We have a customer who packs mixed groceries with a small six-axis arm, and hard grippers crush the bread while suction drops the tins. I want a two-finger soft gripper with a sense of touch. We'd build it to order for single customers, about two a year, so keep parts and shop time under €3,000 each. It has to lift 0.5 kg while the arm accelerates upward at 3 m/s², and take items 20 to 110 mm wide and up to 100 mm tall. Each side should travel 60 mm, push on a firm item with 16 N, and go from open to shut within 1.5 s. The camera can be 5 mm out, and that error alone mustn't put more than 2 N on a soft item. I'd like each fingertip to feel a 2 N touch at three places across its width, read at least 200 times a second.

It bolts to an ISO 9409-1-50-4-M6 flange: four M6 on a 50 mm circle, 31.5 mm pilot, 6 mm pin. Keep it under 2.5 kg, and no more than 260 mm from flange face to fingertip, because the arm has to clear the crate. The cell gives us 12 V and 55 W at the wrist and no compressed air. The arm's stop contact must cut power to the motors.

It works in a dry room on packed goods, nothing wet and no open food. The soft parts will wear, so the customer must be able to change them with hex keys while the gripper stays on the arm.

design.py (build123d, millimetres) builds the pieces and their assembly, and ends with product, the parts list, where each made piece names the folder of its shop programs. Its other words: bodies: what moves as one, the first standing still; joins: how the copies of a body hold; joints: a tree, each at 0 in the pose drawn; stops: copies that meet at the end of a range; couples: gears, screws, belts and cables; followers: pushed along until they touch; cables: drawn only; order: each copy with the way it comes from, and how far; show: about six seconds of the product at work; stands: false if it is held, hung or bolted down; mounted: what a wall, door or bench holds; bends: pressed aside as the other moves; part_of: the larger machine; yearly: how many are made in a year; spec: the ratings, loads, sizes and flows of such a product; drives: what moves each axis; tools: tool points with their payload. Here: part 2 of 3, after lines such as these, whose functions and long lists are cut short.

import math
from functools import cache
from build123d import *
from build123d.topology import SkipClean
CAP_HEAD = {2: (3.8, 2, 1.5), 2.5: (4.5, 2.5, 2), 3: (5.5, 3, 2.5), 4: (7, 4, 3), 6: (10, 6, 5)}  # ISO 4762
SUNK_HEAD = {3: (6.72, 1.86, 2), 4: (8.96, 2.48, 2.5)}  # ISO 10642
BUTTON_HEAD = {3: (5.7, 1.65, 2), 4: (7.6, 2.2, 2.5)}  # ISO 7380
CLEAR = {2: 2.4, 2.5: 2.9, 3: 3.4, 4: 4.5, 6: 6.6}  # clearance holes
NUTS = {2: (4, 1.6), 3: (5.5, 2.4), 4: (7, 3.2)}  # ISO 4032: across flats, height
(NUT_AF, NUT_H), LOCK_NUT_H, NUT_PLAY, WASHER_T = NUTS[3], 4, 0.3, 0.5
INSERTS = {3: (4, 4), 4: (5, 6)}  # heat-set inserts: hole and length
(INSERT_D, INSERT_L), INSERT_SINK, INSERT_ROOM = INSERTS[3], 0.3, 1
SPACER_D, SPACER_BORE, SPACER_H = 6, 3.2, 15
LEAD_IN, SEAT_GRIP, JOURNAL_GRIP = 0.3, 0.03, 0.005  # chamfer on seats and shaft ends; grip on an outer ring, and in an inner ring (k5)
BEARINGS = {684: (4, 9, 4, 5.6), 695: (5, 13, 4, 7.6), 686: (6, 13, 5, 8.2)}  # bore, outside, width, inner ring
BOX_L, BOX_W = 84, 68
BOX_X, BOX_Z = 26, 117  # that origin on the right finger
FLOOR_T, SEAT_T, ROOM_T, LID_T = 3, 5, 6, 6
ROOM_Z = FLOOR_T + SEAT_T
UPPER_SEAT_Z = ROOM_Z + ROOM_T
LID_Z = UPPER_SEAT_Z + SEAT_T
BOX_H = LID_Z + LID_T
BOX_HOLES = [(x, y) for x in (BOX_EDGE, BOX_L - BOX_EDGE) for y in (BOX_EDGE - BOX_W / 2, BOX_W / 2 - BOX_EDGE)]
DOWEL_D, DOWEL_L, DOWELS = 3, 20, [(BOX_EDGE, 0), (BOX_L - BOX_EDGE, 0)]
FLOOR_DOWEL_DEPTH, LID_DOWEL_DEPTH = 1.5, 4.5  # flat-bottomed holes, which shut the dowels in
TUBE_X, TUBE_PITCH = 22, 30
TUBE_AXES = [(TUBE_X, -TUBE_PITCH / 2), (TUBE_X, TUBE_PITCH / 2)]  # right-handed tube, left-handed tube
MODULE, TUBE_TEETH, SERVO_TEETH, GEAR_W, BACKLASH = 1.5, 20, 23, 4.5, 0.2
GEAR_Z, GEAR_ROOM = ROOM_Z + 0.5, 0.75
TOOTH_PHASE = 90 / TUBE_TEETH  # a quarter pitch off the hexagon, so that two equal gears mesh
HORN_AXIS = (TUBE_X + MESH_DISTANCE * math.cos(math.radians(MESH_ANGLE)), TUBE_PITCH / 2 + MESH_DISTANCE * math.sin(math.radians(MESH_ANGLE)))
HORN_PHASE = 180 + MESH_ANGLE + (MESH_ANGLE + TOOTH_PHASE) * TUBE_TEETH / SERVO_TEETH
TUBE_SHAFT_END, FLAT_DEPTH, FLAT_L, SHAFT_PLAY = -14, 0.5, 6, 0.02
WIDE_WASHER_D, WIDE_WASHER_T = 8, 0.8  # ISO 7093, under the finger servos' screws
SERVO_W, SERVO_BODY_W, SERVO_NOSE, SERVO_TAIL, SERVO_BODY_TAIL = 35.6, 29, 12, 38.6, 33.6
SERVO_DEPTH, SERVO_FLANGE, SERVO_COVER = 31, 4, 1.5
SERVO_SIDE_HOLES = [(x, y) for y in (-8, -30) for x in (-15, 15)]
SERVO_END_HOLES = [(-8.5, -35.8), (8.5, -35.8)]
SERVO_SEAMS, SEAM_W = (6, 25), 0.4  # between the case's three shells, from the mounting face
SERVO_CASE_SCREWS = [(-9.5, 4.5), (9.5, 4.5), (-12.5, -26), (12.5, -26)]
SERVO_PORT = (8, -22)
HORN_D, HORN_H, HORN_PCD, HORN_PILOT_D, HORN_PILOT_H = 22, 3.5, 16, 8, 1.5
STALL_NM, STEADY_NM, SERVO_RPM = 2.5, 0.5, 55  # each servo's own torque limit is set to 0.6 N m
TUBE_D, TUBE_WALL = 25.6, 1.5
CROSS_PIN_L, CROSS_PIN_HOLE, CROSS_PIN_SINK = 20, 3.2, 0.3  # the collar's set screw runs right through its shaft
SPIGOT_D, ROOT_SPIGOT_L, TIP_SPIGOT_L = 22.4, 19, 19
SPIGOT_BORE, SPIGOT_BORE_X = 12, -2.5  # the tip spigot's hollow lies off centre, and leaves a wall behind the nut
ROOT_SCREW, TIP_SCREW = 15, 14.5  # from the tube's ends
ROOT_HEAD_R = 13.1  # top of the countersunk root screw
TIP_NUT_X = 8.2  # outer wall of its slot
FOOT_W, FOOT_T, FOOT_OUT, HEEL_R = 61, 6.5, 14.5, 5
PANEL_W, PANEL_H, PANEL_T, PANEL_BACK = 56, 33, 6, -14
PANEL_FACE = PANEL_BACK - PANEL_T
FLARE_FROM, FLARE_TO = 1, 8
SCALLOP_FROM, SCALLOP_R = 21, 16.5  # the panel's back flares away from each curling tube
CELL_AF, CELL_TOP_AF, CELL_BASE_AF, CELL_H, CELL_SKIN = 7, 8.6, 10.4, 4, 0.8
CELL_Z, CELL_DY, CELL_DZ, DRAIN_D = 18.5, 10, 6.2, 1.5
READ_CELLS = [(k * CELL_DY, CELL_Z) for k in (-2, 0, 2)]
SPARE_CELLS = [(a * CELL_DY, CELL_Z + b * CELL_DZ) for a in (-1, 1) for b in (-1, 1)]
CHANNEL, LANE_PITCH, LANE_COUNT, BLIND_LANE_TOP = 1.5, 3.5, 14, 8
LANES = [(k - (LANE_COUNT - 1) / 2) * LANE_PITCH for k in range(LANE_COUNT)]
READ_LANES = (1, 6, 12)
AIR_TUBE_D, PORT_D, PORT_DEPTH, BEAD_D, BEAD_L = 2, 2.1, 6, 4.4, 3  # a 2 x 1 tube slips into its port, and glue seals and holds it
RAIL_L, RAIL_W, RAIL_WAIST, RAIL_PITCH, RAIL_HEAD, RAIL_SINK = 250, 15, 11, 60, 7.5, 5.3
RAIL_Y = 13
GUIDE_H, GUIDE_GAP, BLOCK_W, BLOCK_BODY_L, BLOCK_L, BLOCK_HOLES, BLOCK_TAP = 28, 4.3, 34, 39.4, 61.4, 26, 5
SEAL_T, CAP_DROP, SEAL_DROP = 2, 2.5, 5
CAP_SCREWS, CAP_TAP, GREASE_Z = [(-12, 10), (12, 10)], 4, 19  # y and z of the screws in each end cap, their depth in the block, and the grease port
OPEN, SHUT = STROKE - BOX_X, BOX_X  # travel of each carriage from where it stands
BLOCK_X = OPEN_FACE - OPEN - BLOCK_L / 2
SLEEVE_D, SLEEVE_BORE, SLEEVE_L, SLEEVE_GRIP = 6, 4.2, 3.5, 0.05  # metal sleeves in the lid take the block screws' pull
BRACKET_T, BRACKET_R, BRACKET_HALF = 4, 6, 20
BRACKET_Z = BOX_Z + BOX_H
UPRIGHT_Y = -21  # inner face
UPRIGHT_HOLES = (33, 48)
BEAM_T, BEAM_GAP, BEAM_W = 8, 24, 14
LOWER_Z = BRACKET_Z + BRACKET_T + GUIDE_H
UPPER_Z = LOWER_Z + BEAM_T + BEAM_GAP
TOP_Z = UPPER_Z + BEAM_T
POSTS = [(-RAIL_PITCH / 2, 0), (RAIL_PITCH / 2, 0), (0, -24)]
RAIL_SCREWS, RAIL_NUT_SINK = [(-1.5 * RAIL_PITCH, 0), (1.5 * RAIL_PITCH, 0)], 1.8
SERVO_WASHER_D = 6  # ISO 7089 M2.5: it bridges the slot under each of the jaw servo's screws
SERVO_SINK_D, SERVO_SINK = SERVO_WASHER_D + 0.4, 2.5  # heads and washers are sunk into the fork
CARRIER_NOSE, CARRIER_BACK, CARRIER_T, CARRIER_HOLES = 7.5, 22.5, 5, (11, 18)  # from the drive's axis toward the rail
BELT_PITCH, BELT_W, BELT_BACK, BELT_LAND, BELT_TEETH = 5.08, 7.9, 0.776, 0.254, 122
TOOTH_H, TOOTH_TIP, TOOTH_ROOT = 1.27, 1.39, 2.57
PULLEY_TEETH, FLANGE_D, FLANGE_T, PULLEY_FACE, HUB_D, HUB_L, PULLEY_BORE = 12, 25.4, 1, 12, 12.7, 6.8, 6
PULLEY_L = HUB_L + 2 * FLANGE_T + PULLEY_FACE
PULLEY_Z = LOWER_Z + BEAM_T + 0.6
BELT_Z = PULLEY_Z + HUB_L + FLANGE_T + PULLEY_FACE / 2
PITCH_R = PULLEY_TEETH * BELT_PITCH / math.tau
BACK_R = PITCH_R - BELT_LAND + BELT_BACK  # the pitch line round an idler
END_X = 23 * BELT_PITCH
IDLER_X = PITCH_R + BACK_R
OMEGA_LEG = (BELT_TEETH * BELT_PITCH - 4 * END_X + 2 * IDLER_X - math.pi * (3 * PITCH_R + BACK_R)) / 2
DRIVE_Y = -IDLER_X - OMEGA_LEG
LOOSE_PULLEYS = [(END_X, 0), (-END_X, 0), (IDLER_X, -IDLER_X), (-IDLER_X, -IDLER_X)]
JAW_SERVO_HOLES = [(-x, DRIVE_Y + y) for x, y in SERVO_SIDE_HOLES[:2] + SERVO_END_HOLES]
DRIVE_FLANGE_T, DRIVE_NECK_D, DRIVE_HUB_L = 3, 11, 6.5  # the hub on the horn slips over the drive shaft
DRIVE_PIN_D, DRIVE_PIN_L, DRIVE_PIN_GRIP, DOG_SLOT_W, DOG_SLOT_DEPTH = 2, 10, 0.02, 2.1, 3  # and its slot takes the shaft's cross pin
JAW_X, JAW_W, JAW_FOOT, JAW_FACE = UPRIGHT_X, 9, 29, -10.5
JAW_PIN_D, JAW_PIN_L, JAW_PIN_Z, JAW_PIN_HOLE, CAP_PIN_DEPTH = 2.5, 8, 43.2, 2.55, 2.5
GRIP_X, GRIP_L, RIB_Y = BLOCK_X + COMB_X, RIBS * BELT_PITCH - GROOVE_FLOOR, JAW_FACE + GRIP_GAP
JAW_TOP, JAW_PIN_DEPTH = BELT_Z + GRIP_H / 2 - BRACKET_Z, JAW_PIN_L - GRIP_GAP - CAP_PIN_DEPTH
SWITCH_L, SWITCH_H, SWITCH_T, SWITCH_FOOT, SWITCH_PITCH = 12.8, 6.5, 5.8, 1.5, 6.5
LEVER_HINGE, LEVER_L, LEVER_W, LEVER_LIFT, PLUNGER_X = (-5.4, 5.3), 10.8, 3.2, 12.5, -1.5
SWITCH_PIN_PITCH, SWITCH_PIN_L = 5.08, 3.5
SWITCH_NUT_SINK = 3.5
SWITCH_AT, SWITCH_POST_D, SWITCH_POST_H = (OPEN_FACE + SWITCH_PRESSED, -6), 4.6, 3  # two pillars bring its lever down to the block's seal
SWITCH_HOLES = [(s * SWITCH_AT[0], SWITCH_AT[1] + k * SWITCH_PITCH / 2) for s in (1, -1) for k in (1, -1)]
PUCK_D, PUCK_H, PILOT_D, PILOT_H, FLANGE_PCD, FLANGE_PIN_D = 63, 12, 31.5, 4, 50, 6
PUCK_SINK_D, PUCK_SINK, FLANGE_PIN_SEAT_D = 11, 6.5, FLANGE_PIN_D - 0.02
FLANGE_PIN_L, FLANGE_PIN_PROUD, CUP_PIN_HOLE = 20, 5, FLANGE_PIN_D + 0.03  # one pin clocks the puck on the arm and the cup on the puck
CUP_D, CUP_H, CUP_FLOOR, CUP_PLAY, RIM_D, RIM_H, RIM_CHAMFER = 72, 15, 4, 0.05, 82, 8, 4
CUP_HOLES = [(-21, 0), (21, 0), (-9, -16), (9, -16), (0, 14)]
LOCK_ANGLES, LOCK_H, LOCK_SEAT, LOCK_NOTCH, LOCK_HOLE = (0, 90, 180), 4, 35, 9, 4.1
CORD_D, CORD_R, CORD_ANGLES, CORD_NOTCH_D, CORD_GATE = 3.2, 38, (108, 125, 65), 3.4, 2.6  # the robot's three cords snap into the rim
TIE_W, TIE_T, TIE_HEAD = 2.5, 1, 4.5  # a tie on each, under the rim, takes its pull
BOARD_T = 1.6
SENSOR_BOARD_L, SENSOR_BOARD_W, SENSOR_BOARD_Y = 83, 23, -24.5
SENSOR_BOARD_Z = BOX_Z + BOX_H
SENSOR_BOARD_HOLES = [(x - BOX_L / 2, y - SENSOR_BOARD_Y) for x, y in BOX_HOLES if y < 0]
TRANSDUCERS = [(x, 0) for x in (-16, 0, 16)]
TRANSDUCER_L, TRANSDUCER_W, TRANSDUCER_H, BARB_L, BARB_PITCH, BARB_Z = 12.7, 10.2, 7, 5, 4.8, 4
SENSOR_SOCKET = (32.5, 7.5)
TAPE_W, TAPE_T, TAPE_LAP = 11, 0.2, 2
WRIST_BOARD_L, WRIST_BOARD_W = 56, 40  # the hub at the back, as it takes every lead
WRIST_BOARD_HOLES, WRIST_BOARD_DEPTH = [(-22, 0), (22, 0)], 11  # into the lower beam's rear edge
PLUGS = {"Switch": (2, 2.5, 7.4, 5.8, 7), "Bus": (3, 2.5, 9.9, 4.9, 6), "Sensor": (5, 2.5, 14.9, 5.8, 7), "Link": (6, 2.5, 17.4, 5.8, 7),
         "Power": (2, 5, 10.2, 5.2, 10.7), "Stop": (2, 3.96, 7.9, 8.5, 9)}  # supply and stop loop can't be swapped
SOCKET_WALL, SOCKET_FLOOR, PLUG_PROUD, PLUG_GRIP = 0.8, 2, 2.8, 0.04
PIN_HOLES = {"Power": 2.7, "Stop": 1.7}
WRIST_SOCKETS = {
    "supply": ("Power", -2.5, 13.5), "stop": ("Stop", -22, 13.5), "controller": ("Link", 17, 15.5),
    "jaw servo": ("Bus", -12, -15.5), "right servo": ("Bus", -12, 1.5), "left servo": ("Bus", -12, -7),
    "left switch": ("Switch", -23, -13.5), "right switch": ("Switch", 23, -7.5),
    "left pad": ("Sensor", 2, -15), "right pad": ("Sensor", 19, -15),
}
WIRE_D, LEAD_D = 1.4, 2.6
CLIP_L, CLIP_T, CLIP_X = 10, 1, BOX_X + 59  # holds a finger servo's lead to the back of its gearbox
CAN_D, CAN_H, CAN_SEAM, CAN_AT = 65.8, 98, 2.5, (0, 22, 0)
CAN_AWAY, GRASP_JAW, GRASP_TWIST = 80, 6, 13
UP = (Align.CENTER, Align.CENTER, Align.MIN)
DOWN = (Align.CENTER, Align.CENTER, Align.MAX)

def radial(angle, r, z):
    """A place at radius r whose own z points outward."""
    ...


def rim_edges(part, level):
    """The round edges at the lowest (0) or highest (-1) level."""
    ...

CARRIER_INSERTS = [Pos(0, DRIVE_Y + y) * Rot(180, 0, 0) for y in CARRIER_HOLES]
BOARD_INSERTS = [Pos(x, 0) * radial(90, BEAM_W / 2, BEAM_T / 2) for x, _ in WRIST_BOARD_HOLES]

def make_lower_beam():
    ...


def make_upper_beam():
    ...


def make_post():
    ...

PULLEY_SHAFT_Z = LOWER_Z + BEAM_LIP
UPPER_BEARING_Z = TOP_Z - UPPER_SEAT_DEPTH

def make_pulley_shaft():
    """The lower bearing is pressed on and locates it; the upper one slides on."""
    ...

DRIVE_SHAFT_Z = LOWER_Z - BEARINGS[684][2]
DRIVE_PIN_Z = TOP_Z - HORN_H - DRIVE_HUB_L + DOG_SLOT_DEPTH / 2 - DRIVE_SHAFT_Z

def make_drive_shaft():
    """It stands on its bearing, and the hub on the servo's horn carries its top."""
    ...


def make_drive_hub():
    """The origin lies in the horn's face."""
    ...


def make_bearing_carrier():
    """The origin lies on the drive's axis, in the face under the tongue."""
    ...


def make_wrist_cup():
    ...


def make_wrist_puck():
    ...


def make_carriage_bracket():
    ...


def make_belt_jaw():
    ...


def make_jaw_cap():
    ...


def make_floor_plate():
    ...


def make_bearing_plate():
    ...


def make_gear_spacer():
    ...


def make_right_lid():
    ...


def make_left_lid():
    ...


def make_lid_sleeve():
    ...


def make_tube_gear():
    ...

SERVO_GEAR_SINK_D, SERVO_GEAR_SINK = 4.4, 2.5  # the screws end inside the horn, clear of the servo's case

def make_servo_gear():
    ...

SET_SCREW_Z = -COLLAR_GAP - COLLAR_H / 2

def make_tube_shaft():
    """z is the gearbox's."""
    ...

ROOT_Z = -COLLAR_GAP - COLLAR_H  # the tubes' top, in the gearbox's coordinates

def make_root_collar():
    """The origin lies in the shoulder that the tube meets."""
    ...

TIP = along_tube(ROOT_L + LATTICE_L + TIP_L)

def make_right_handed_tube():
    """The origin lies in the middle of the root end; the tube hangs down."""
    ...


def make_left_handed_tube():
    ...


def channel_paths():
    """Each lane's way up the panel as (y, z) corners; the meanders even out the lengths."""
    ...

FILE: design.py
def make_sensor_pad():
    face, middle = Plane.YZ.offset(PANEL_FACE), PANEL_FACE + PANEL_T / 2
    with BuildPart() as pad:
        with BuildSketch(face):  # panel, flaring to the foot's width
            Polygon((0, -FOOT_T), (FOOT_W / 2, -FOOT_T), (FOOT_W / 2, FLARE_FROM), (PANEL_W / 2, FLARE_TO), (PANEL_W / 2, PANEL_H), (0, PANEL_H), align=None)
            mirror(about=Plane.YZ)
        extrude(amount=PANEL_T, dir=(1, 0, 0))
        with Locations((PANEL_BACK, 0, 0)):
            Box(FOOT_OUT - PANEL_BACK, FOOT_W, FOOT_T, align=(Align.MIN, Align.CENTER, Align.MAX))
        fillet(pad.edges().filter_by(Axis.Y).group_by(Axis.Z)[0].sort_by(Axis.X)[0], HEEL_R)
        with GridLocations(1, TUBE_PITCH, 1, 2):
            Cylinder(SPIGOT_D / 2, TIP_SPIGOT_L, align=UP)
        chamfer(rim_edges(pad, -1), 1)
        with Locations(*[(0, y, SCALLOP_FROM) for _, y in TUBE_AXES]):
            Cone(-PANEL_BACK - 0.1, SCALLOP_R, PANEL_H - SCALLOP_FROM, align=UP, mode=Mode.SUBTRACT)
        with Locations(*[(SPIGOT_BORE_X, y, TIP_SPIGOT_L) for _, y in TUBE_AXES]):
            Hole(SPIGOT_BORE / 2, TIP_SPIGOT_L)
        with Locations(*[Pos(0, y) * radial(0, SPIGOT_D / 2, TIP_SCREW) for _, y in TUBE_AXES]):
            Hole(CLEAR[3] / 2, SPIGOT_D / 2)
        with BuildSketch(Plane.YZ.offset(TIP_NUT_X)):  # each nut drops down a slot, walled on four sides, into half a hexagon
            with Locations(*[(y, TIP_SCREW) for _, y in TUBE_AXES]):
                RegularPolygon((NUT_AF + NUT_PLAY) / 2, 6, major_radius=False, rotation=30)
                Rectangle(NUT_AF + NUT_PLAY, TIP_SPIGOT_L, align=(Align.CENTER, Align.MIN))
        extrude(amount=-NUT_H - NUT_PLAY, mode=Mode.SUBTRACT)
        with BuildSketch(face):  # seven cells
            with Locations(*READ_CELLS, *SPARE_CELLS):
                RegularPolygon(CELL_BASE_AF / 2, 6, major_radius=False)
        extrude(amount=-CELL_H, taper=math.degrees(math.atan((CELL_BASE_AF - CELL_TOP_AF) / 2 / CELL_H)))
        with BuildSketch(face):  # each is hollow, with a drain hole through its top
            with Locations(*READ_CELLS, *SPARE_CELLS):
                RegularPolygon(CELL_AF / 2, 6, major_radius=False)
        extrude(amount=CELL_SKIN - CELL_H, mode=Mode.SUBTRACT)
        with Locations(face), Locations(*READ_CELLS, *SPARE_CELLS):
            Cylinder(DRAIN_D / 2, CELL_H, align=DOWN, mode=Mode.SUBTRACT)
        with BuildSketch(face):  # throat from each cell to its channel
            with Locations(*[path[-1] for path in channel_paths() if len(path) > 2]):
                Rectangle(CHANNEL, CHANNEL)
        extrude(amount=PANEL_T / 2, mode=Mode.SUBTRACT)
        with BuildSketch(Plane.YZ.offset(middle)):  # buried channels
            for path in channel_paths():
                for (y0, z0), (y1, z1) in zip(path, path[1:]):
                    with Locations(((y0 + y1) / 2, (z0 + z1) / 2)):
                        Rectangle(abs(y1 - y0) + CHANNEL, abs(z1 - z0) + CHANNEL)
        extrude(amount=CHANNEL / 2, both=True, mode=Mode.SUBTRACT)
        with Locations(*[Pos(0, y) * radial(0, FOOT_OUT, -FOOT_T / 2) for y in LANES]):  # and on through the foot to the ports
            CounterBoreHole(CHANNEL / 2 - 0.05, PORT_D / 2, PORT_DEPTH, FOOT_OUT - middle)
            Cone(PORT_D / 2, PORT_D / 2 + LEAD_IN, LEAD_IN, align=DOWN, mode=Mode.SUBTRACT)
    return pad.part


# ---------------------------------------------------------------- boards

def bare_board(length, width, holes):
    with BuildPart() as board:
        with BuildSketch():
            Rectangle(length, width)
            with Locations(*holes):
                Circle(3.2 / 2, mode=Mode.SUBTRACT)
        extrude(amount=BOARD_T)
    return board.part


def make_sensor_board():
    return bare_board(SENSOR_BOARD_L, SENSOR_BOARD_W, SENSOR_BOARD_HOLES)


def make_wrist_board():
    with BuildPart() as board:
        add(bare_board(WRIST_BOARD_L, WRIST_BOARD_W, WRIST_BOARD_HOLES))
        for family, x, y in WRIST_SOCKETS.values():
            if family in PIN_HOLES:
                with Locations((x, y)), GridLocations(PLUGS[family][1], 1, 2, 1):
                    Hole(PIN_HOLES[family] / 2)
    return board.part


# ---------------------------------------------------------------- bought units

def rail_section(play):
    w, n, h = RAIL_W / 2 + play, RAIL_WAIST / 2 + play, RAIL_W
    with BuildSketch(Plane.YZ) as section:
        Polygon((0, 0), (w, 0), (w, 0.45 * h), (n, 0.58 * h), (n, 0.68 * h), (w, 0.8 * h), (w, 0.95 * h + play), (w - 0.05 * h, h + play), (0, h + play), align=None)
        mirror(about=Plane.YZ)
    return section.sketch


def make_rail():
    with BuildPart() as rail:
        extrude(rail_section(0), amount=RAIL_L / 2, both=True)
        with Locations((0, 0, RAIL_W)):
            with GridLocations(RAIL_PITCH, 1, 4, 1):
                CounterBoreHole(CLEAR[4] / 2, RAIL_HEAD / 2, RAIL_SINK)
    return rail.part


def block_slice(start, length, width, top):
    """A length of the guide block's section, astride the rail."""
    with BuildPart() as part:
        with Locations((start, 0, GUIDE_GAP)):
            Box(length, width, top - GUIDE_GAP, align=(Align.MIN, Align.CENTER, Align.MIN))
        chamfer(part.edges().filter_by(Axis.X).group_by(Axis.Z)[-1], 0.6)
        extrude(rail_section(0.05), amount=BLOCK_L, both=True, mode=Mode.SUBTRACT)
    return part.part


def cap_screw_places(x, ends=(0,)):
    return [Rot(0, 0, a) * Pos(0, y) * radial(0, x, z) for a in ends for y, z in CAP_SCREWS]


def make_guide_block():
    with BuildPart() as block:
        add(block_slice(-BLOCK_BODY_L / 2, BLOCK_BODY_L, BLOCK_W, GUIDE_H))
        with Locations((0, 0, GUIDE_H)):
            with GridLocations(BLOCK_HOLES, BLOCK_HOLES, 2, 2):
                Hole(4 / 2, BLOCK_TAP)
        with Locations(*cap_screw_places(BLOCK_BODY_L / 2, (0, 180))):
            Hole(2 / 2, CAP_TAP)
    return block.part


def make_block_end_cap():
    with BuildPart() as cap:
        add(block_slice(BLOCK_BODY_L / 2, (BLOCK_L - BLOCK_BODY_L) / 2 - SEAL_T, BLOCK_W - 1, GUIDE_H - CAP_DROP))
        with Locations(*cap_screw_places(BLOCK_L / 2)):
            Hole(CLEAR[2] / 2)
    return cap.part


def make_block_end_seal():
    with BuildPart() as seal:
        add(block_slice(BLOCK_L / 2 - SEAL_T, SEAL_T, BLOCK_W - 1, GUIDE_H - SEAL_DROP))
        with Locations(radial(0, BLOCK_L / 2, GREASE_Z), *cap_screw_places(BLOCK_L / 2)):  # grease port and two screw wells
            Hole(2.1, SEAL_T)
    return seal.part


def make_servo_case():
    body, tabs = SERVO_BODY_W / 2, SERVO_W / 2
    with BuildPart() as case:
        with BuildSketch() as core:
            with Locations((0, SERVO_NOSE)):
                Rectangle(SERVO_BODY_W, SERVO_NOSE + SERVO_BODY_TAIL, align=(Align.CENTER, Align.MAX))
            chamfer(core.vertices().group_by(Axis.Y)[-1], 6)
            chamfer(core.vertices().group_by(Axis.Y)[0], 2)
        extrude(amount=-SERVO_DEPTH)
        with BuildSketch(*[Plane.XY.offset(-z) for z in SERVO_SEAMS]):
            add(core.sketch)
            add(offset(core.sketch, -SEAM_W, mode=Mode.PRIVATE), mode=Mode.SUBTRACT)
        extrude(amount=SEAM_W / 2, both=True, mode=Mode.SUBTRACT)
        with BuildSketch(Plane.XY.offset(-SERVO_FLANGE), Plane.XY.offset(-SERVO_DEPTH)):  # front and rear mounting flanges
            Polygon((0, 0), (0, -SERVO_TAIL), (body - 3, -SERVO_TAIL), (tabs, 1 - SERVO_BODY_TAIL), (tabs, -4), (body, 0), align=None)
            mirror(about=Plane.YZ)
        extrude(amount=SERVO_FLANGE, dir=(0, 0, 1))
        with BuildSketch(Plane.XY.offset(-SERVO_DEPTH)):  # raised rear cover with its idler boss
            Circle(6)
            with Locations((0, -20)):
                RectangleRounded(SERVO_BODY_W - 7, 24, 3)
        extrude(amount=-SERVO_COVER)
        with Locations(*[(x, y, SERVO_FLANGE - SERVO_DEPTH) for x in (-tabs, tabs) for y in (-8, -15.3, -22.7, -30)]):  # nut pockets
            Box(2 * (tabs - body), 5, 2, align=DOWN, mode=Mode.SUBTRACT)
        with Locations(*[(x, y, -SERVO_DEPTH) for x, y in SERVO_CASE_SCREWS]):  # screw heads in their wells
            Cylinder(CAP_HEAD[2][0] / 2 + SEAM_W, 2 * SERVO_COVER, mode=Mode.SUBTRACT)
            Cylinder(CAP_HEAD[2][0] / 2, SERVO_COVER, align=UP)
        with Locations(*SERVO_SIDE_HOLES, *SERVO_END_HOLES):
            Hole(2.5 / 2, SERVO_FLANGE + 1)
        Hole(HORN_PILOT_D / 2 + 0.05, 5)
        with Locations(Pos(*SERVO_PORT, -SERVO_DEPTH - SERVO_COVER) * Rot(0, 0, 90)):  # bus socket
            Box(PLUGS["Bus"][2] - 2 * SOCKET_WALL, PLUGS["Bus"][3] - 2 * SOCKET_WALL, PLUGS["Bus"][4] - SOCKET_FLOOR + PLUG_PROUD - 1, align=UP, mode=Mode.SUBTRACT)
    return case.part


def make_servo_horn():
    with BuildPart() as horn:
        with Locations((0, 0, -5)):
            Cylinder(HORN_PILOT_D / 2, 5 + HORN_H + HORN_PILOT_H, align=UP)
        with Locations((0, 0, HORN_H)):
            Cylinder(HORN_D / 2, HORN_H - 0.2, align=DOWN)
            with PolarLocations(HORN_PCD / 2, 4):
                Hole(2 / 2)
    return horn.part


def make_pulley():
    """A groove lies on +x, over the set screw."""
    outer_r = PITCH_R - BELT_LAND
    with BuildPart() as pulley:
        Cylinder(HUB_D / 2, HUB_L, align=UP)
        with Locations((0, 0, HUB_L), (0, 0, PULLEY_L - FLANGE_T)):
            Cylinder(FLANGE_D / 2, FLANGE_T, align=UP)
        with BuildSketch(Plane.XY.offset(HUB_L + FLANGE_T)):
            Circle(outer_r)
            with PolarLocations(outer_r, PULLEY_TEETH):
                Polygon((0, 1.5), (-1.5, 0.75), (-1.5, -0.75), (0, -1.5), align=None, mode=Mode.SUBTRACT)
        extrude(amount=PULLEY_FACE)
        Hole(PULLEY_BORE / 2)
        with Locations(radial(0, 0, HUB_L / 2)):
            Cylinder(3 / 2, HUB_D, align=UP, mode=Mode.SUBTRACT)
    return pulley.part


# The belt's pitch line, anticlockwise from the right jaw: length, and radius (0 straight, negative round an idler)
BELT_RUNS = [(END_X - GRIP_X, 0), (math.pi * PITCH_R, PITCH_R), (2 * END_X, 0), (math.pi * PITCH_R, PITCH_R), (END_X - IDLER_X, 0),
             (math.pi * BACK_R / 2, -BACK_R), (OMEGA_LEG, 0), (math.pi * PITCH_R, PITCH_R), (OMEGA_LEG, 0), (math.pi * BACK_R / 2, -BACK_R), (GRIP_X - IDLER_X, 0)]
BELT_KNOTS = [sum(length for length, _ in BELT_RUNS[:k]) for k in range(len(BELT_RUNS) + 1)]


def on_belt(s, inward):
    """The point s along the pitch line and so far toward the toothed side."""
    x, y, heading = GRIP_X, -PITCH_R, 0
    for length, r in BELT_RUNS:
        step = min(max(s, 0), length)
        if r:
            turned = heading + step / r
            x, y, heading = x + r * (math.sin(turned) - math.sin(heading)), y - r * (math.cos(turned) - math.cos(heading)), turned
        else:
            x, y = x + step * math.cos(heading), y + step * math.sin(heading)
        s -= length
    return x - inward * math.sin(heading), y + inward * math.cos(heading)


def pulley_phase(run, entry):
    """The angle of a groove on the pulley that this run of the belt wraps, entering at that angle."""
    return entry + math.degrees(-BELT_KNOTS[run] % BELT_PITCH / PITCH_R)


def make_belt():
    tooth = [(-TOOTH_ROOT / 2, 0), (-TOOTH_TIP / 2, TOOTH_H), (TOOTH_TIP / 2, TOOTH_H), (TOOTH_ROOT / 2, 0)]
    with BuildPart() as belt:
        with BuildSketch():
            with BuildLine():
                for (_, r), a, b in zip(BELT_RUNS, BELT_KNOTS, BELT_KNOTS[1:]):
                    ends = [on_belt(s, -BELT_BACK) for s in (a, (a + b) / 2, b)]
                    ThreePointArc(*ends) if r else Line(ends[0], ends[2])
            make_face()
            Polygon(*[on_belt((k * BELT_PITCH + u) % BELT_KNOTS[-1], BELT_LAND + h) for k in range(BELT_TEETH) for u, h in tooth], align=None, mode=Mode.SUBTRACT)
        extrude(amount=BELT_W / 2, both=True)
    return belt.part


def make_switch_case():
    top = SWITCH_H - SWITCH_FOOT
    with BuildPart() as case:
        with Locations((0, top - SWITCH_H / 2)):
            Box(SWITCH_L, SWITCH_H, SWITCH_T)
        with Locations((0, -SWITCH_FOOT - SWITCH_PIN_L / 2)):
            with GridLocations(SWITCH_PIN_PITCH, 1, 3, 1):
                Box(0.5, SWITCH_PIN_L, 1.2)
        with GridLocations(SWITCH_PITCH, 1, 2, 1):
            Hole(1)
        with Locations((PLUNGER_X, top - 1.4)):
            Box(2.5, 2.8, 1.7, mode=Mode.SUBTRACT)
        with Locations(LEVER_HINGE):
            Cylinder(0.65, LEVER_W + 0.2, mode=Mode.SUBTRACT)
    return case.part


def make_switch_lever():
    under = LEVER_HINGE[1] + (PLUNGER_X - LEVER_HINGE[0]) * math.tan(math.radians(LEVER_LIFT))
    with BuildPart() as lever:
        with Locations(Pos(*LEVER_HINGE) * Rot(0, 0, LEVER_LIFT)):
            Cylinder(0.6, LEVER_W)
            Box(LEVER_L, 0.3, LEVER_W, align=(Align.MIN, Align.CENTER, Align.CENTER))
        with Locations(Pos(PLUNGER_X, under - 0.1) * Rot(90, 0, 0)):
            Cylinder(0.8, 2, align=UP)
    return lever.part


def make_transducer():
    with BuildPart() as sensor:
        Box(TRANSDUCER_L, TRANSDUCER_W, TRANSDUCER_H, align=UP)
        chamfer(sensor.edges().group_by(Axis.Z)[-1], 0.8)
        with Locations(*[Pos(s * BARB_PITCH / 2, -TRANSDUCER_W / 2, BARB_Z) * Rot(90, 0, 0) for s in (1, -1)]):
            Cone(1.1, 0.7, BARB_L, align=UP)
            Cylinder(0.35, BARB_L, align=UP, mode=Mode.SUBTRACT)
    return sensor.part


def make_socket(family):
    _, _, length, width, height = PLUGS[family]
    with BuildPart() as socket:
        Box(length, width, height, align=UP)
        with Locations((0, 0, SOCKET_FLOOR)):
            Box(length - 2 * SOCKET_WALL, width - 2 * SOCKET_WALL, height, align=UP, mode=Mode.SUBTRACT)
        with Locations((0, -width / 2, height / 2)):  # key slot
            Box(1.5, 2 * SOCKET_WALL, height, align=UP, mode=Mode.SUBTRACT)
    return socket.part


def make_plug(family):
    """The origin is that of its socket."""
    ways, pitch, length, width, height = PLUGS[family]
    with BuildPart() as plug:
        with Locations((0, 0, SOCKET_FLOOR)):
            Box(length - 2 * SOCKET_WALL + PLUG_GRIP, width - 2 * SOCKET_WALL + PLUG_GRIP, height - SOCKET_FLOOR + PLUG_PROUD, align=UP)
        with Locations((0, 0, height + PLUG_PROUD)):
            with GridLocations(pitch, 1, ways, 1):
                Box(1.8, 1.8, 1, align=DOWN, mode=Mode.SUBTRACT)
    return plug.part


def make_tape(drop):
    """From the board's top, round its front edge and so far down the gearbox; the origin is the board's."""
    edge, wall = -SENSOR_BOARD_W / 2, -BOX_W / 2 - SENSOR_BOARD_Y
    with BuildPart() as tape:
        with BuildSketch(Plane.YZ):
            Polygon((edge + TAPE_LAP, BOARD_T), (edge + TAPE_LAP, BOARD_T + TAPE_T), (edge - TAPE_T, BOARD_T + TAPE_T), (edge - TAPE_T, -TAPE_T),
                    (wall - TAPE_T, -TAPE_LAP - TAPE_T), (wall - TAPE_T, -drop), (wall, -drop), (wall, -TAPE_LAP), (edge, 0), (edge, BOARD_T), align=None)
        extrude(amount=TAPE_W / 2, both=True)
    return tape.part


def make_glue_plug():
    with BuildPart() as plug:
        Cylinder(DRAIN_D / 2, CELL_SKIN, align=DOWN)
    return plug.part


def make_glue_bead():
    with BuildPart() as bead:
        Cone(BEAD_D / 2, AIR_TUBE_D / 2 + 0.3, BEAD_L, align=UP)
        Hole(AIR_TUBE_D / 2)
    return bead.part


def make_cable_tie():
    """Drawn tight round a cord that runs along z, its tail cut flush."""
    with BuildPart() as tie:
        Cylinder(CORD_D / 2 + TIE_T, TIE_W, align=DOWN)
        with Locations((CORD_D / 2, 0)):
            Box(TIE_HEAD - TIE_T, TIE_HEAD, TIE_HEAD, align=(Align.MIN, Align.CENTER, Align.MAX))
        Hole(CORD_D / 2)
    return tie.part


def make_lead_clip():
    """Stuck on by its back, y = 0; the lead runs along z."""
    with BuildPart() as clip:
        Box(CLIP_L, CLIP_T, CLIP_L, align=(Align.CENTER, Align.MIN, Align.CENTER))
        with Locations((0, CLIP_T + LEAD_D / 2)):
            Cylinder(LEAD_D / 2 + CLIP_T, CLIP_L / 2)
            Hole(LEAD_D / 2)
            Box(0.7 * LEAD_D, LEAD_D, CLIP_L, align=(Align.CENTER, Align.MIN, Align.CENTER), mode=Mode.SUBTRACT)
    return clip.part


def make_can():
    with BuildPart() as can:
        Cylinder(CAN_D / 2, CAN_H, align=UP)
        with Locations((0, 0, CAN_SEAM), (0, 0, CAN_H - CAN_SEAM - 1)):  # necks beside the two seams
            Cylinder(CAN_D / 2, 1, align=UP, mode=Mode.SUBTRACT)
            Cylinder(CAN_D / 2 - 0.8, 1, align=UP)
        with Locations((0, 0, 0), (0, 0, CAN_H - CAN_SEAM)):
            Cylinder(CAN_D / 2 - 1.5, CAN_SEAM, align=UP, mode=Mode.SUBTRACT)
    return can.part


# ---------------------------------------------------------------- standard parts

def screw(kind, d, length):
    """A socket screw of ISO 4762, 7380, 10642 or 4026; its shank points to -z."""
    with BuildPart() as part:
        Cylinder(d / 2, length, align=DOWN)
        chamfer(rim_edges(part, 0), 0.12 * d)
        top, key = 0, d / 2
        if kind == 4762:
            head, top, key = CAP_HEAD[d]
            Cylinder(head / 2, top, align=UP)
            chamfer(rim_edges(part, -1), 0.08 * d)
        elif kind == 7380:
            head, top, key = BUTTON_HEAD[d]
            with BuildSketch(Plane.XZ):
                with BuildLine():
                    Polyline((0.4 * d, top), (0, top), (0, 0), (head / 2, 0), (head / 2, 0.15 * top))
                    RadiusArc((head / 2, 0.15 * top), (0.4 * d, top), -0.6 * head)
                make_face()
            revolve(axis=Axis.Z)
        elif kind == 10642:
            head, depth, key = SUNK_HEAD[d]
            Cone(d / 2, head / 2, depth, align=DOWN)
        with BuildSketch(Plane.XY.offset(top)):
            RegularPolygon(key / 2, 6, major_radius=False)
        extrude(amount=-0.45 * d, mode=Mode.SUBTRACT)
    return part.part


def make_insert(d):
    outside, length = INSERTS[d]
    with BuildPart() as insert:
        Cylinder(outside / 2, length, align=DOWN)
        Hole(d / 2)
    return insert.part


def ring(bore, outside, height):
    with BuildPart() as part:
        Cylinder(outside / 2, height, align=UP)
        Hole(bore / 2)
    return part.part


def make_nut(d):
    flats, height = NUTS[d]
    with BuildPart() as nut:
        with BuildSketch():
            RegularPolygon(flats / 2, 6, major_radius=False)
            Circle(d / 2, mode=Mode.SUBTRACT)
        extrude(amount=height)
    return nut.part


def make_lock_nut():
    with BuildPart() as nut:
        add(make_nut(3))
        add(ring(3, NUT_AF - 0.3, LOCK_NUT_H))
        chamfer(rim_edges(nut, -1).sort_by(SortBy.RADIUS)[-1], 0.4)
    return nut.part


def make_pin(d, length):
    with BuildPart() as pin:
        Cylinder(d / 2, length, align=UP)
        chamfer(pin.edges().filter_by(GeomType.CIRCLE), d / 10)
    return pin.part


def make_inner_ring(size):
    bore, _, width, inner = BEARINGS[size]
    return ring(bore, inner, width)


def make_outer_ring(size):
    """With its balls and shields."""
    bore, outside, width, inner = BEARINGS[size]
    with BuildPart() as race:
        add(ring(inner + 0.1, outside, width))
        with Locations((0, 0, 0), (0, 0, width - 0.3)):
            Cylinder((outside - (inner - bore)) / 2, 0.3, align=UP, mode=Mode.SUBTRACT)
    return race.part


# ---------------------------------------------------------------- places

FLIP = Rot(180, 0, 0)
SIDES = ("right", "left")
AXIS = Pos(0, RAIL_Y, 0)  # over the rail's middle
BOXES = [Rot(0, 0, a) * Pos(BOX_X, 0, BOX_Z) for a in (0, 180)]
BRACKETS = [AXIS * Rot(0, 0, a) * Pos(BLOCK_X, 0, BRACKET_Z) for a in (0, 180)]
BLOCKS = [b * Pos(0, 0, LOWER_Z - BRACKET_Z) * FLIP for b in BRACKETS]
SHAFTS = [b * Pos(*p) for b in BOXES for p in TUBE_AXES]
ROOTS = [s * Pos(0, 0, ROOT_Z) for s in SHAFTS]
PADS = [b * Pos(TUBE_X, 0, ROOT_Z) * TIP for b in BOXES]
SLEEVES = [b * Pos(i * BLOCK_HOLES / 2, j * BLOCK_HOLES / 2, -SLEEVE_L) for b in BRACKETS for i in (1, -1) for j in (1, -1)]
DRIVE = AXIS * Pos(0, DRIVE_Y) * Rot(0, 0, pulley_phase(7, 180))
SERVOS = [AXIS * Pos(0, DRIVE_Y, TOP_Z) * Rot(0, 180, 0), *[b * Pos(*HORN_AXIS) for b in BOXES]]
HORNS = [DRIVE * Pos(0, 0, TOP_Z) * FLIP, *[s * Rot(0, 0, HORN_PHASE) for s in SERVOS[1:]]]
HORN_HOLES = [Rot(0, 0, a) * Pos(HORN_PCD / 2, 0) for a in range(0, 360, 90)]
SPINDLES = [AXIS * Pos(*p) * Rot(0, 0, a) for p, a in zip(LOOSE_PULLEYS, (pulley_phase(1, -90), pulley_phase(3, -90), -75, -105))]
PULLEYS = [p * Pos(0, 0, PULLEY_Z) for p in (*SPINDLES, DRIVE)]
BEAM_BEARINGS = [s * Pos(0, 0, z) for s in SPINDLES for z in (PULLEY_SHAFT_Z, UPPER_BEARING_Z)]
BOX_BEARINGS = [s * Pos(0, 0, z) for s in SHAFTS for z in (FLOOR_T, UPPER_SEAT_Z)]
CARRIER = AXIS * Pos(0, DRIVE_Y, LOWER_Z)
SWITCHES = [AXIS * Pos(0, 0, LOWER_Z - SWITCH_POST_H - SWITCH_T / 2) * Rot(0, a, 0) * Pos(*SWITCH_AT) * Rot(0, 0, -90) * FLIP for a in (0, 180)]
CUP = AXIS * Pos(0, 0, TOP_Z)
PUCK = CUP * Pos(0, 0, CUP_FLOOR)
WRIST_BOARD = AXIS * Pos(0, BEAM_W / 2 + SPACER_H, LOWER_Z + BEAM_T / 2) * Rot(-90, 0, 0)
SENSOR_BOARDS = [Pos(s * (BOX_X + BOX_L / 2), SENSOR_BOARD_Y, SENSOR_BOARD_Z) for s in (1, -1)]
CORNERS = [[Pos(s * (BOX_X + x), y, BOX_Z) for s in (1, -1) for x, y in BOX_HOLES if (y < 0) == front] for front in (True, False)]
SOCKETS = {name: WRIST_BOARD * Pos(x, y, BOARD_T) for name, (_, x, y) in WRIST_SOCKETS.items()}
PAD_SOCKETS = [b * Pos(*SENSOR_SOCKET, BOARD_T) for b in SENSOR_BOARDS]
SERVO_PLUGS = [s * Pos(*SERVO_PORT, PLUGS["Bus"][4] + PLUG_PROUD - 1 - SERVO_DEPTH - SERVO_COVER) * Rot(0, 0, 90) * FLIP for s in SERVOS]
TIES = [CUP * Rot(0, 0, a) * Pos(CORD_R, 0) for a in CORD_ANGLES]
CLIPS = [Pos(s * CLIP_X, BOX_W / 2, BOX_Z + BOX_H / 2) for s in (1, -1)]
SENSORS = [b * Pos(x, y, BOARD_T) for b in SENSOR_BOARDS for x, y in TRANSDUCERS]


def sockets_of(family):
    return [SOCKETS[name] for name, (kind, _, _) in WRIST_SOCKETS.items() if kind == family]


def copies(piece, places):
    return [place * piece for place in places]


if __name__ == "__main__":
    assembly = Compound(children=[
        AXIS * Pos(0, 0, LOWER_Z) * make_lower_beam(),  # Lower beam-1
        AXIS * Pos(0, 0, UPPER_Z) * make_upper_beam(),  # Upper beam-1
        *copies(make_insert(3), [AXIS * Pos(0, 0, LOWER_Z) * p for p in CARRIER_INSERTS + BOARD_INSERTS]),  # Beam insert
        *copies(make_insert(4), [CUP * Pos(*p) for p in CUP_HOLES]),  # Cup insert
        *copies(make_post(), [AXIS * Pos(x, y, LOWER_Z + BEAM_T) for x, y in POSTS]),  # Post
        AXIS * Pos(0, 0, LOWER_Z) * FLIP * make_rail(),  # Rail-1

        *copies(screw(4762, 4, 20), [AXIS * Pos(x, y, LOWER_Z - RAIL_W + RAIL_SINK) * FLIP for x, y in RAIL_SCREWS]),  # Rail screw
        *copies(make_nut(4), [AXIS * Pos(x, y, LOWER_Z + BEAM_T - RAIL_NUT_SINK) * Rot(0, 0, 30) for x, y in RAIL_SCREWS]),  # Rail nut
        *copies(screw(4762, 4, 25), [AXIS * Pos(x, y, LOWER_Z - RAIL_W + RAIL_SINK) * FLIP for x, y in POSTS[:2]]),  # Long rail screw
        AXIS * Pos(*POSTS[2], LOWER_Z) * FLIP * screw(7380, 4, 16),  # Post foot screw-1
        *copies(screw(10642, 4, 16), [AXIS * Pos(x, y, TOP_Z) for x, y in POSTS]),  # Post top screw
        *copies(make_outer_ring(695), BEAM_BEARINGS),  # Pulley bearing outer ring
        *copies(make_inner_ring(695), BEAM_BEARINGS),  # Pulley bearing inner ring
        *copies(make_pulley_shaft(), [s * Pos(0, 0, PULLEY_SHAFT_Z) for s in SPINDLES]),  # Pulley shaft
        *copies(make_pulley(), PULLEYS),  # Pulley
        *copies(screw(4026, 3, 4), [p * radial(0, PULLEY_BORE / 2 - FLAT_DEPTH + 4, HUB_L / 2) for p in PULLEYS]),  # Pulley set screw
        AXIS * Pos(0, 0, BELT_Z) * make_belt(),  # Belt-1
        DRIVE * Pos(0, 0, DRIVE_SHAFT_Z) * make_drive_shaft(),  # Drive shaft-1
        DRIVE * radial(0, -DRIVE_PIN_L / 2, DRIVE_SHAFT_Z + DRIVE_PIN_Z) * make_pin(DRIVE_PIN_D, DRIVE_PIN_L),  # Drive pin-1
        HORNS[0] * Pos(0, 0, HORN_H) * make_drive_hub(),  # Drive hub-1
        *copies(screw(4762, 2, 6), [HORNS[0] * h * Pos(0, 0, HORN_H + DRIVE_FLANGE_T) for h in HORN_HOLES]),  # Drive flange screw
        CARRIER * make_bearing_carrier(),  # Bearing carrier-1
        DRIVE * Pos(0, 0, DRIVE_SHAFT_Z) * make_outer_ring(684),  # Drive bearing outer ring-1
        DRIVE * Pos(0, 0, DRIVE_SHAFT_Z) * make_inner_ring(684),  # Drive bearing inner ring-1
        *copies(ring(3.2, 7, WASHER_T), [CARRIER * Pos(0, y, -CARRIER_T) * FLIP for y in CARRIER_HOLES]),  # Carrier washer
        *copies(screw(7380, 3, 12), [CARRIER * Pos(0, y, -CARRIER_T - WASHER_T) * FLIP for y in CARRIER_HOLES]),  # Carrier screw
        *copies(make_servo_case(), SERVOS),  # Servo case
        *copies(make_servo_horn(), HORNS),  # Servo horn
        *copies(ring(2.7, SERVO_WASHER_D, WASHER_T), [AXIS * Pos(x, y, UPPER_Z + SERVO_SINK) * FLIP for x, y in JAW_SERVO_HOLES]),  # Jaw servo washer
        *copies(screw(4762, 2.5, 10), [AXIS * Pos(x, y, UPPER_Z + SERVO_SINK - WASHER_T) * FLIP for x, y in JAW_SERVO_HOLES]),  # Jaw servo screw
        *copies(make_switch_case(), SWITCHES),  # End switch case
        *copies(make_switch_lever(), SWITCHES),  # End switch lever
        *copies(screw(4762, 2, 16), [AXIS * Pos(x, y, LOWER_Z - SWITCH_POST_H - SWITCH_T) * FLIP for x, y in SWITCH_HOLES]),  # Switch screw
        *copies(make_nut(2), [AXIS * Pos(x, y, LOWER_Z + BEAM_T - SWITCH_NUT_SINK) * Rot(0, 0, 30) for x, y in SWITCH_HOLES]),  # Switch nut
        CUP * make_wrist_cup(),  # Wrist cup-1
        *copies(screw(10642, 4, 12), [PUCK * Pos(*p) for p in CUP_HOLES]),  # Cup screw
        *copies(make_cable_tie(), TIES),  # Cord tie
        PUCK * make_wrist_puck(),  # Wrist puck-1
        *copies(screw(4762, 4, 12), [PUCK * radial(a, LOCK_SEAT, LOCK_H) for a in LOCK_ANGLES]),  # Lock screw
        *copies(screw(4762, 6, 12), [PUCK * Rot(0, 0, a) * Pos(FLANGE_PCD / 2, 0, PUCK_SINK) * FLIP for a in range(45, 360, 90)]),  # Flange screw
        PUCK * Pos(0, -FLANGE_PCD / 2, PUCK_H + FLANGE_PIN_PROUD - FLANGE_PIN_L) * make_pin(FLANGE_PIN_D, FLANGE_PIN_L),  # Flange pin-1
        WRIST_BOARD * make_wrist_board(),  # Wrist board-1
        *copies(ring(SPACER_BORE, SPACER_D, SPACER_H), [WRIST_BOARD * Pos(x, y, -SPACER_H) for x, y in WRIST_BOARD_HOLES]),  # Board spacer
        *copies(screw(7380, 3, 25), [WRIST_BOARD * Pos(x, y, BOARD_T) for x, y in WRIST_BOARD_HOLES]),  # Board screw
        SOCKETS["supply"] * make_socket("Power"),  # Power socket-1
        SOCKETS["supply"] * make_plug("Power"),  # Power plug-1
        SOCKETS["stop"] * make_socket("Stop"),  # Stop socket-1
        SOCKETS["stop"] * make_plug("Stop"),  # Stop plug-1
        SOCKETS["controller"] * make_socket("Link"),  # Link socket-1
        SOCKETS["controller"] * make_plug("Link"),  # Link plug-1
        *copies(make_socket("Bus"), sockets_of("Bus")),  # Bus socket
        *copies(make_plug("Bus"), sockets_of("Bus") + SERVO_PLUGS),  # Bus plug
        *copies(make_socket("Switch"), sockets_of("Switch")),  # Switch socket
        *copies(make_plug("Switch"), sockets_of("Switch")),  # Switch plug
        *copies(make_socket("Sensor"), PAD_SOCKETS + sockets_of("Sensor")),  # Sensor socket
        *copies(make_plug("Sensor"), PAD_SOCKETS + sockets_of("Sensor")),  # Sensor plug
        *copies(make_guide_block(), BLOCKS),  # Guide block
        *copies(make_block_end_cap(), [b * Rot(0, 0, a) for b in BLOCKS for a in (0, 180)]),  # Block end cap
        *copies(make_block_end_seal(), [b * Rot(0, 0, a) for b in BLOCKS for a in (0, 180)]),  # Block end seal
        *copies(screw(4762, 2, 12), [b * p for b in BLOCKS for p in cap_screw_places(BLOCK_L / 2 - SEAL_T, (0, 180))]),  # End cap screw
        *copies(make_carriage_bracket(), BRACKETS),  # Carriage bracket
        *copies(make_lid_sleeve(), SLEEVES),  # Lid sleeve
        *copies(screw(7380, 4, 12), [s * FLIP for s in SLEEVES]),  # Block screw
        *copies(make_belt_jaw(), BRACKETS),  # Belt jaw
        *copies(screw(10642, 3, 12), [b * Pos(JAW_X, UPRIGHT_Y - BRACKET_T, UPRIGHT_HOLES[0]) * Rot(90, 0, 0) for b in BRACKETS]),  # Jaw screw
        *copies(make_pin(JAW_PIN_D, JAW_PIN_L), [b * Pos(JAW_X, JAW_FACE - JAW_PIN_DEPTH, JAW_PIN_Z) * Rot(-90, 0, 0) for b in BRACKETS]),  # Jaw pin
        *copies(make_jaw_cap(), BRACKETS),  # Jaw cap
        *copies(screw(10642, 3, 20), [b * Pos(JAW_X, UPRIGHT_Y - BRACKET_T, UPRIGHT_HOLES[1]) * Rot(90, 0, 0) for b in BRACKETS]),  # Jaw cap screw
        *copies(make_floor_plate(), BOXES),  # Floor plate
        *copies(make_bearing_plate(), [b * Pos(0, 0, z) for b in BOXES for z in (FLOOR_T, UPPER_SEAT_Z)]),  # Bearing plate
        *copies(make_gear_spacer(), [b * Pos(0, 0, ROOM_Z) for b in BOXES]),  # Gear spacer
        BOXES[0] * Pos(0, 0, LID_Z) * make_right_lid(),  # Right lid-1
        BOXES[1] * Pos(0, 0, LID_Z) * make_left_lid(),  # Left lid-1
        *copies(make_pin(DOWEL_D, DOWEL_L), [b * Pos(x, y, FLOOR_T - FLOOR_DOWEL_DEPTH) for b in BOXES for x, y in DOWELS]),  # Box dowel
        *copies(ring(3.2, 7, WASHER_T), [c * FLIP for pair in zip(*CORNERS) for c in pair]),  # Box washer
        *copies(screw(4762, 3, 30), [c * Pos(0, 0, -WASHER_T) * FLIP for pair in zip(*CORNERS) for c in pair]),  # Box screw
        *copies(make_lock_nut(), [c * Pos(0, 0, BOX_H) for c in CORNERS[1]]),  # Rear box nut
        *copies(make_lead_clip(), CLIPS),  # Lead clip
        *copies(ring(2.7, WIDE_WASHER_D, WIDE_WASHER_T), [s * Pos(x, y, FLOOR_T) for s in SERVOS[1:] for x, y in SERVO_SIDE_HOLES]),  # Finger servo washer
        *copies(screw(4762, 2.5, 8), [s * Pos(x, y, FLOOR_T + WIDE_WASHER_T) for s in SERVOS[1:] for x, y in SERVO_SIDE_HOLES]),  # Finger servo screw
        *copies(make_servo_gear(), [h * Pos(0, 0, HORN_H) for h in HORNS[1:]]),  # Servo gear
        *copies(screw(4762, 2, 10), [h * p * Pos(0, 0, GEAR_Z + GEAR_W - SERVO_GEAR_SINK) for h in HORNS[1:] for p in HORN_HOLES]),  # Servo gear screw
        *copies(make_outer_ring(686), BOX_BEARINGS),  # Tube bearing outer ring
        *copies(make_inner_ring(686), BOX_BEARINGS),  # Tube bearing inner ring
        *copies(make_tube_shaft(), SHAFTS),  # Tube shaft
        *copies(make_tube_gear(), [s * Pos(0, 0, GEAR_Z) * Rot(0, 0, TOOTH_PHASE) for s in SHAFTS]),  # Tube gear
        *copies(make_root_collar(), ROOTS),  # Root collar
        *copies(make_insert(3), [r * radial(180, SPIGOT_D / 2 - INSERT_SINK, -ROOT_SCREW) for r in ROOTS]),  # Spigot insert
        *copies(screw(4026, 3, CROSS_PIN_L), [s * radial(180, TUBE_D / 2 - CROSS_PIN_SINK, SET_SCREW_Z) for s in SHAFTS]),  # Collar set screw
        *copies(make_right_handed_tube(), ROOTS[0::2]),  # Right-handed tube
        *copies(make_left_handed_tube(), ROOTS[1::2]),  # Left-handed tube
        *copies(screw(10642, 3, 6), [r * radial(180, ROOT_HEAD_R, -ROOT_SCREW) for r in ROOTS]),  # Root screw
        *copies(make_sensor_pad(), PADS),  # Sensor pad
        *copies(make_nut(3), [p * Pos(0, y) * radial(0, TIP_NUT_X - NUT_H, TIP_SCREW) for p in PADS for _, y in TUBE_AXES]),  # Tip nut
        *copies(screw(4762, 3, 8), [p * Pos(0, y) * radial(0, TUBE_D / 2, TIP_SCREW) for p in PADS for _, y in TUBE_AXES]),  # Tip screw
        *copies(make_glue_plug(), [p * Pos(0, y) * radial(180, CELL_H - PANEL_FACE, z) for p in PADS for y, z in READ_CELLS]),  # Cell seal
        *copies(make_glue_bead(), [p * Pos(0, LANES[lane]) * radial(0, FOOT_OUT, -FOOT_T / 2) for p in PADS for lane in READ_LANES]),  # Port seal
        *copies(make_sensor_board(), SENSOR_BOARDS),  # Sensor board
        *copies(make_nut(3), [c * Pos(0, 0, BOX_H + BOARD_T) for c in CORNERS[0]]),  # Board nut
        *copies(make_transducer(), SENSORS),  # Pressure transducer
        *copies(make_tape(15), [SENSOR_BOARDS[k] * Pos(x, 0) for k, x in ((0, -25), (1, -4), (1, 36))]),  # Tape strip
        SENSOR_BOARDS[0] * Pos(27, 0) * make_tape(3),  # Short tape strip-1
        Pos(*CAN_AT) * make_can(),  # Soup can-1
    ])


def each(piece, *numbers):
    return [f"{piece}-{n}" for n in numbers]


def share(k, **counts):
    """Of each piece, the k-th run of so many copies."""
    return [f"{piece.replace('_', ' ')}-{k * count + n + 1}" for piece, count in counts.items() for n in range(count)]


def at(place, *offset):
    return [round(v, 3) for v in (place * Pos(*offset or (0, 0, 0))).position]


def way(place, *direction):
    return [round(v, 5) for v in (place * Pos(*direction)).position - place.position]


def put(names, come, travel):
    return {"put": names, "from": list(come), "travel": travel}


def made(name, material, finish, **more):
    return {name: {"folder": name.lower().replace(" ", "_").replace("-", "_"), "material": material, "finish": finish, **more}}


def unit(name, material, finish, grams, **more):
    return {"bought": name, "material": material, "finish": finish, "grams": grams, **more}


def tapped(d, pitch, start, end):
    return {"male": False, "d": d, "pitch": pitch, "from": list(start), "to": list(end)}


ABOVE, BELOW, BEHIND = (0, 0, 1), (0, 0, -1), (0, 1, 0)
SERVO = "bus servo MX-28 12 V 1.4 A, 193:1, 12-bit encoder"
BLOCK = "profile rail carriage 15, standard, 11.4 kN"
SWITCH = "lever microswitch D2F-L, 3 A"
PLUG_NAMES = {"Switch": "XH 2-way 3 A", "Bus": "Mini-SPOX 5264/5267 3-way 3 A", "Sensor": "XH 5-way 3 A", "Link": "XH 6-way 3 A",
              "Power": "XT30 2-way 15 A", "Stop": "VH 2-way 10 A"}
# Set screws, and all screws that go into metal without a lock nut, are put in with a threadlocker that is safe for plastics
STANDARD = {
    "Rail screw": "ISO4762 M4x20", "Rail nut": "ISO4032 M4", "Long rail screw": "ISO4762 M4x25", "Post foot screw": "ISO7380 M4x16",
    "Post top screw": "ISO10642 M4x16", "Pulley set screw": "ISO4026 M3x4", "Drive flange screw": "ISO4762 M2x6", "Drive pin": f"ISO2338 {DRIVE_PIN_D}x{DRIVE_PIN_L}",
    "Carrier washer": "ISO7089 M3", "Carrier screw": "ISO7380 M3x12", "Jaw servo washer": "ISO7089 M2.5", "Jaw servo screw": "ISO4762 M2.5x10", "Switch screw": "ISO4762 M2x16",
    "Cup screw": "ISO10642 M4x12", "Lock screw": "ISO4762 M4x12", "Flange pin": f"ISO2338 {FLANGE_PIN_D}x{FLANGE_PIN_L}", "Board screw": "ISO7380 M3x25",
    "Block screw": "ISO7380 M4x12", "Jaw screw": "ISO10642 M3x12", "Jaw cap screw": "ISO10642 M3x20", "Jaw pin": f"ISO2338 {JAW_PIN_D}x{JAW_PIN_L}",
    "Box dowel": "ISO2338 3x20", "Box washer": "ISO7089 M3", "Box screw": "ISO4762 M3x30", "Rear box nut": "ISO10511 M3", "Board nut": "ISO4032 M3",
    "Finger servo screw": "ISO4762 M2.5x8", "Servo gear screw": "ISO4762 M2x10", "Collar set screw": f"ISO4026 M3x{CROSS_PIN_L}",
    "Root screw": "ISO10642 M3x6", "Tip screw": "ISO4762 M3x8", "Tip nut": "ISO4032 M3", "Switch nut": "ISO4032 M2",
    **{f"{use} bearing {part} ring": f"BEARING {size}" for use, size in (("Pulley", 695), ("Drive", 684), ("Tube", 686)) for part in ("inner", "outer")},
}
BLACK_SCREWS = ("Lock screw", "Pulley set screw", "Jaw servo screw", "Collar set screw", "Root screw", "Tip screw", "Switch screw")

pieces = {
    **made("Lower beam", "PA12", "#dedbd0 plastic"),
    **made("Upper beam", "PA12", "#dedbd0 plastic"),
    **made("Post", "brass C360", "brass"),
    **made("Pulley shaft", "stainless steel 303", "stainless steel"),
    **made("Drive shaft", "stainless steel 303", "stainless steel"),
    **made("Drive hub", "aluminium 6061-T6", "aluminium"),
    **made("Bearing carrier", "PETG", "white plastic"),
    **made("Wrist cup", "PETG", "white plastic"),
    **made("Wrist puck", "aluminium 6061-T6", "aluminium"),
    **made("Carriage bracket", "aluminium 5052-H32", "aluminium"),
    **made("Belt jaw", "aluminium 6061-T6", "aluminium"),
    **made("Jaw cap", "aluminium 6061-T6", "aluminium"),
    **made("Floor plate", "acrylic", "white plastic"),
    **made("Bearing plate", "acrylic", "white plastic"),
    **made("Gear spacer", "acrylic", "white plastic"),
    **made("Right lid", "acetal (POM)", "white plastic"),
    **made("Left lid", "acetal (POM)", "white plastic"),
    **made("Lid sleeve", "aluminium 6061-T6", "aluminium"),
    **made("Tube gear", "PA12", "white plastic"),
    **made("Servo gear", "PA12", "white plastic"),
    **made("Tube shaft", "stainless steel 303", "stainless steel"),
    **made("Root collar", "PETG", "black plastic"),
    # The tubes' resin is flexible polyurethane, FPU 50: 700 MPa, yield at 7%, break at over 200%.
    # Full twist leaves 99% of the lattice under 2.5%, and the worst slit end at 6.5%
    **made("Right-handed tube", "resin", "black plastic", flexible=True),
    **made("Left-handed tube", "resin", "black plastic", flexible=True),
    **made("Sensor pad", "resin", "black plastic"),
    **made("Sensor board", "FR4", "#12402f plastic"),
    **made("Wrist board", "FR4", "black plastic"),
    **{name: {"bought": size, "finish": "blackened steel" if name in BLACK_SCREWS else "stainless steel"} for name, size in STANDARD.items()},
    **{f"{use} insert": {"bought": f"INSERT M{d}x{INSERTS[d][1]}", "finish": "brass"} for use, d in (("Spigot", 3), ("Beam", 3), ("Cup", 4))},
    "Finger servo washer": unit("large washer ISO7093 M2.5, 8 x 0.8", "stainless steel 304", "stainless steel", 0.28),
    "Flange screw": {"bought": "ISO4762 M6x12", "hosted": True},
    "Rail": unit("profile rail 15, 250 long", "bearing steel", "ground steel", 362),
    "Guide block": unit(BLOCK, "bearing steel", "blackened steel", 164, threads=[
        tapped(4, 0.7, (i * BLOCK_HOLES / 2, j * BLOCK_HOLES / 2, GUIDE_H), (i * BLOCK_HOLES / 2, j * BLOCK_HOLES / 2, GUIDE_H - BLOCK_TAP)) for i in (1, -1) for j in (1, -1)] + [
        tapped(2, 0.4, at(p), at(p, 0, 0, -CAP_TAP)) for p in cap_screw_places(BLOCK_BODY_L / 2, (0, 180))]),
    "Block end cap": unit(BLOCK, "acetal", "#1f6b4a plastic", 6.5),
    "Block end seal": unit(BLOCK, "acetal", "#e2452b plastic", 1.5),
    "End cap screw": unit(BLOCK, "alloy steel", "blackened steel", 0.4, threads=[{**tapped(2, 0.4, (0, 0, 0), (0, 0, -12)), "male": True}]),
    "Servo case": unit(SERVO, "pa6, glass-filled", "black plastic", 68, threads=[
        tapped(2.5, 0.45, (x, y, 0), (x, y, -SERVO_FLANGE - 1)) for x, y in SERVO_SIDE_HOLES + SERVO_END_HOLES]),
    "Servo horn": unit(SERVO, "aluminium", "aluminium", 4, threads=[tapped(2, 0.4, at(h, 0, 0, HORN_H), at(h, 0, 0, 0.2)) for h in HORN_HOLES]),
    "Pulley": unit("timing pulley XL, 12 teeth, bore 6", "aluminium 6061", "aluminium", 11, threads=[
        tapped(3, 0.5, (PULLEY_BORE / 2, 0, HUB_L / 2), (HUB_D / 2, 0, HUB_L / 2))]),
    # It bears 150 N, and each clamp 110; the servo's torque limit pulls with 62
    "Belt": unit("timing belt 244 XL 031, polyurethane with steel cords, endless, 122 teeth", "TPU", "black rubber", 11, flexible=True),
    "End switch case": unit(SWITCH, "pbt", "black plastic", 0.5),
    "End switch lever": unit(SWITCH, "stainless steel 301", "stainless steel", 0.1),
    "Board spacer": unit("round spacer M3 x 15, bore 3.2, outside 6, nylon", "nylon", "black plastic", 0.35),
    **{f"{family} {half}": unit(f"{half} {name}", "nylon", "white plastic", 0.4) for family, name in PLUG_NAMES.items() for half in ("socket", "plug")},
    "Pressure transducer": unit("differential pressure transducer 16 kPa, 5 V 3 mA, analogue, DIP-8", "pps", "black plastic", 1.2),
    "Tape strip": unit("PVC tape 11 wide, 20 long", "PVC", "#14503c plastic", 0.06, flexible=True),
    "Short tape strip": unit("PVC tape 11 wide, 8 long", "PVC", "#14503c plastic", 0.02, flexible=True),
    "Cell seal": unit("drop of cyanoacrylate gel", "acrylic", "light grey plastic", 0.002),
    "Port seal": unit("bead of cyanoacrylate gel, with primer for the tube", "acrylic", "white plastic", 0.03),
    "Cord tie": unit("miniature nylon tie, 2.5 wide, cut flush", "pa66", "black plastic", 0.1),
    "Lead clip": unit("self-adhesive cable clip 10 x 10, nylon", "nylon", "white plastic", 0.2),
    "Soup can": unit("can of soup, 305 g net", "tinplate", "#c4301f paint", 350, prop=True),
}

PULLEY_BODIES = ("right end pulley", "left end pulley", "right idler", "left idler")
bodies = {
    "frame": [],
    "drive pulley": ["Servo horn-1", "Drive hub-1", "Drive shaft-1", "Drive pin-1", "Pulley-5", "Pulley set screw-5", "Drive bearing inner ring-1", *share(0, Drive_flange_screw=4)],
    **{name: share(k, Pulley_shaft=1, Pulley=1, Pulley_set_screw=1, Pulley_bearing_inner_ring=2) for k, name in enumerate(PULLEY_BODIES)},
    "can": ["Soup can-1"],
}
joints = [
    {"name": "jaw", "type": "slide", "on": "frame", "moves": "right carriage", "at": at(BLOCKS[0]), "axis": [1, 0, 0], "range": [-SHUT, OPEN]},
    {"name": "left jaw", "type": "slide", "on": "frame", "moves": "left carriage", "at": at(BLOCKS[1]), "axis": [-1, 0, 0], "range": [-SHUT, OPEN]},
    {"name": "drive pulley", "type": "hinge", "on": "frame", "moves": "drive pulley", "at": at(DRIVE, 0, 0, BELT_Z), "axis": [0, 0, 1]},
    *[{"name": name, "type": "hinge", "on": "frame", "moves": name, "at": at(s, 0, 0, BELT_Z), "axis": [0, 0, 1]} for name, s in zip(PULLEY_BODIES, SPINDLES)],
    {"name": "can", "type": "slide", "on": "frame", "moves": "can", "at": list(CAN_AT), "axis": [0, 1, 0], "range": [0, CAN_AWAY], "loose": True},
]
couples = [
    {"follows": "drive pulley", "drive": "jaw", "ratio": math.degrees(1 / PITCH_R), "between": ["Pulley-5", "Jaw cap-1"], "belt": "Belt-1"},
    {"follows": "left jaw", "drive": "drive pulley", "ratio": math.radians(PITCH_R), "between": ["Jaw cap-2", "Pulley-5"], "belt": "Belt-1"},
    *[{"follows": name, "drive": "drive pulley", "between": [f"Pulley-{k + 1}", "Pulley-5"], "belt": "Belt-1", "crossed": "idler" in name} for k, name in enumerate(PULLEY_BODIES)],
]
drives = [{"joint": "jaw", "by": ["Servo case-1", "Servo horn-1"], "rated": round(1000 * STEADY_NM / PITCH_R), "peak": round(1000 * STALL_NM / PITCH_R),
           "speed": round(SERVO_RPM / 60 * math.tau * PITCH_R), "brake": False}]
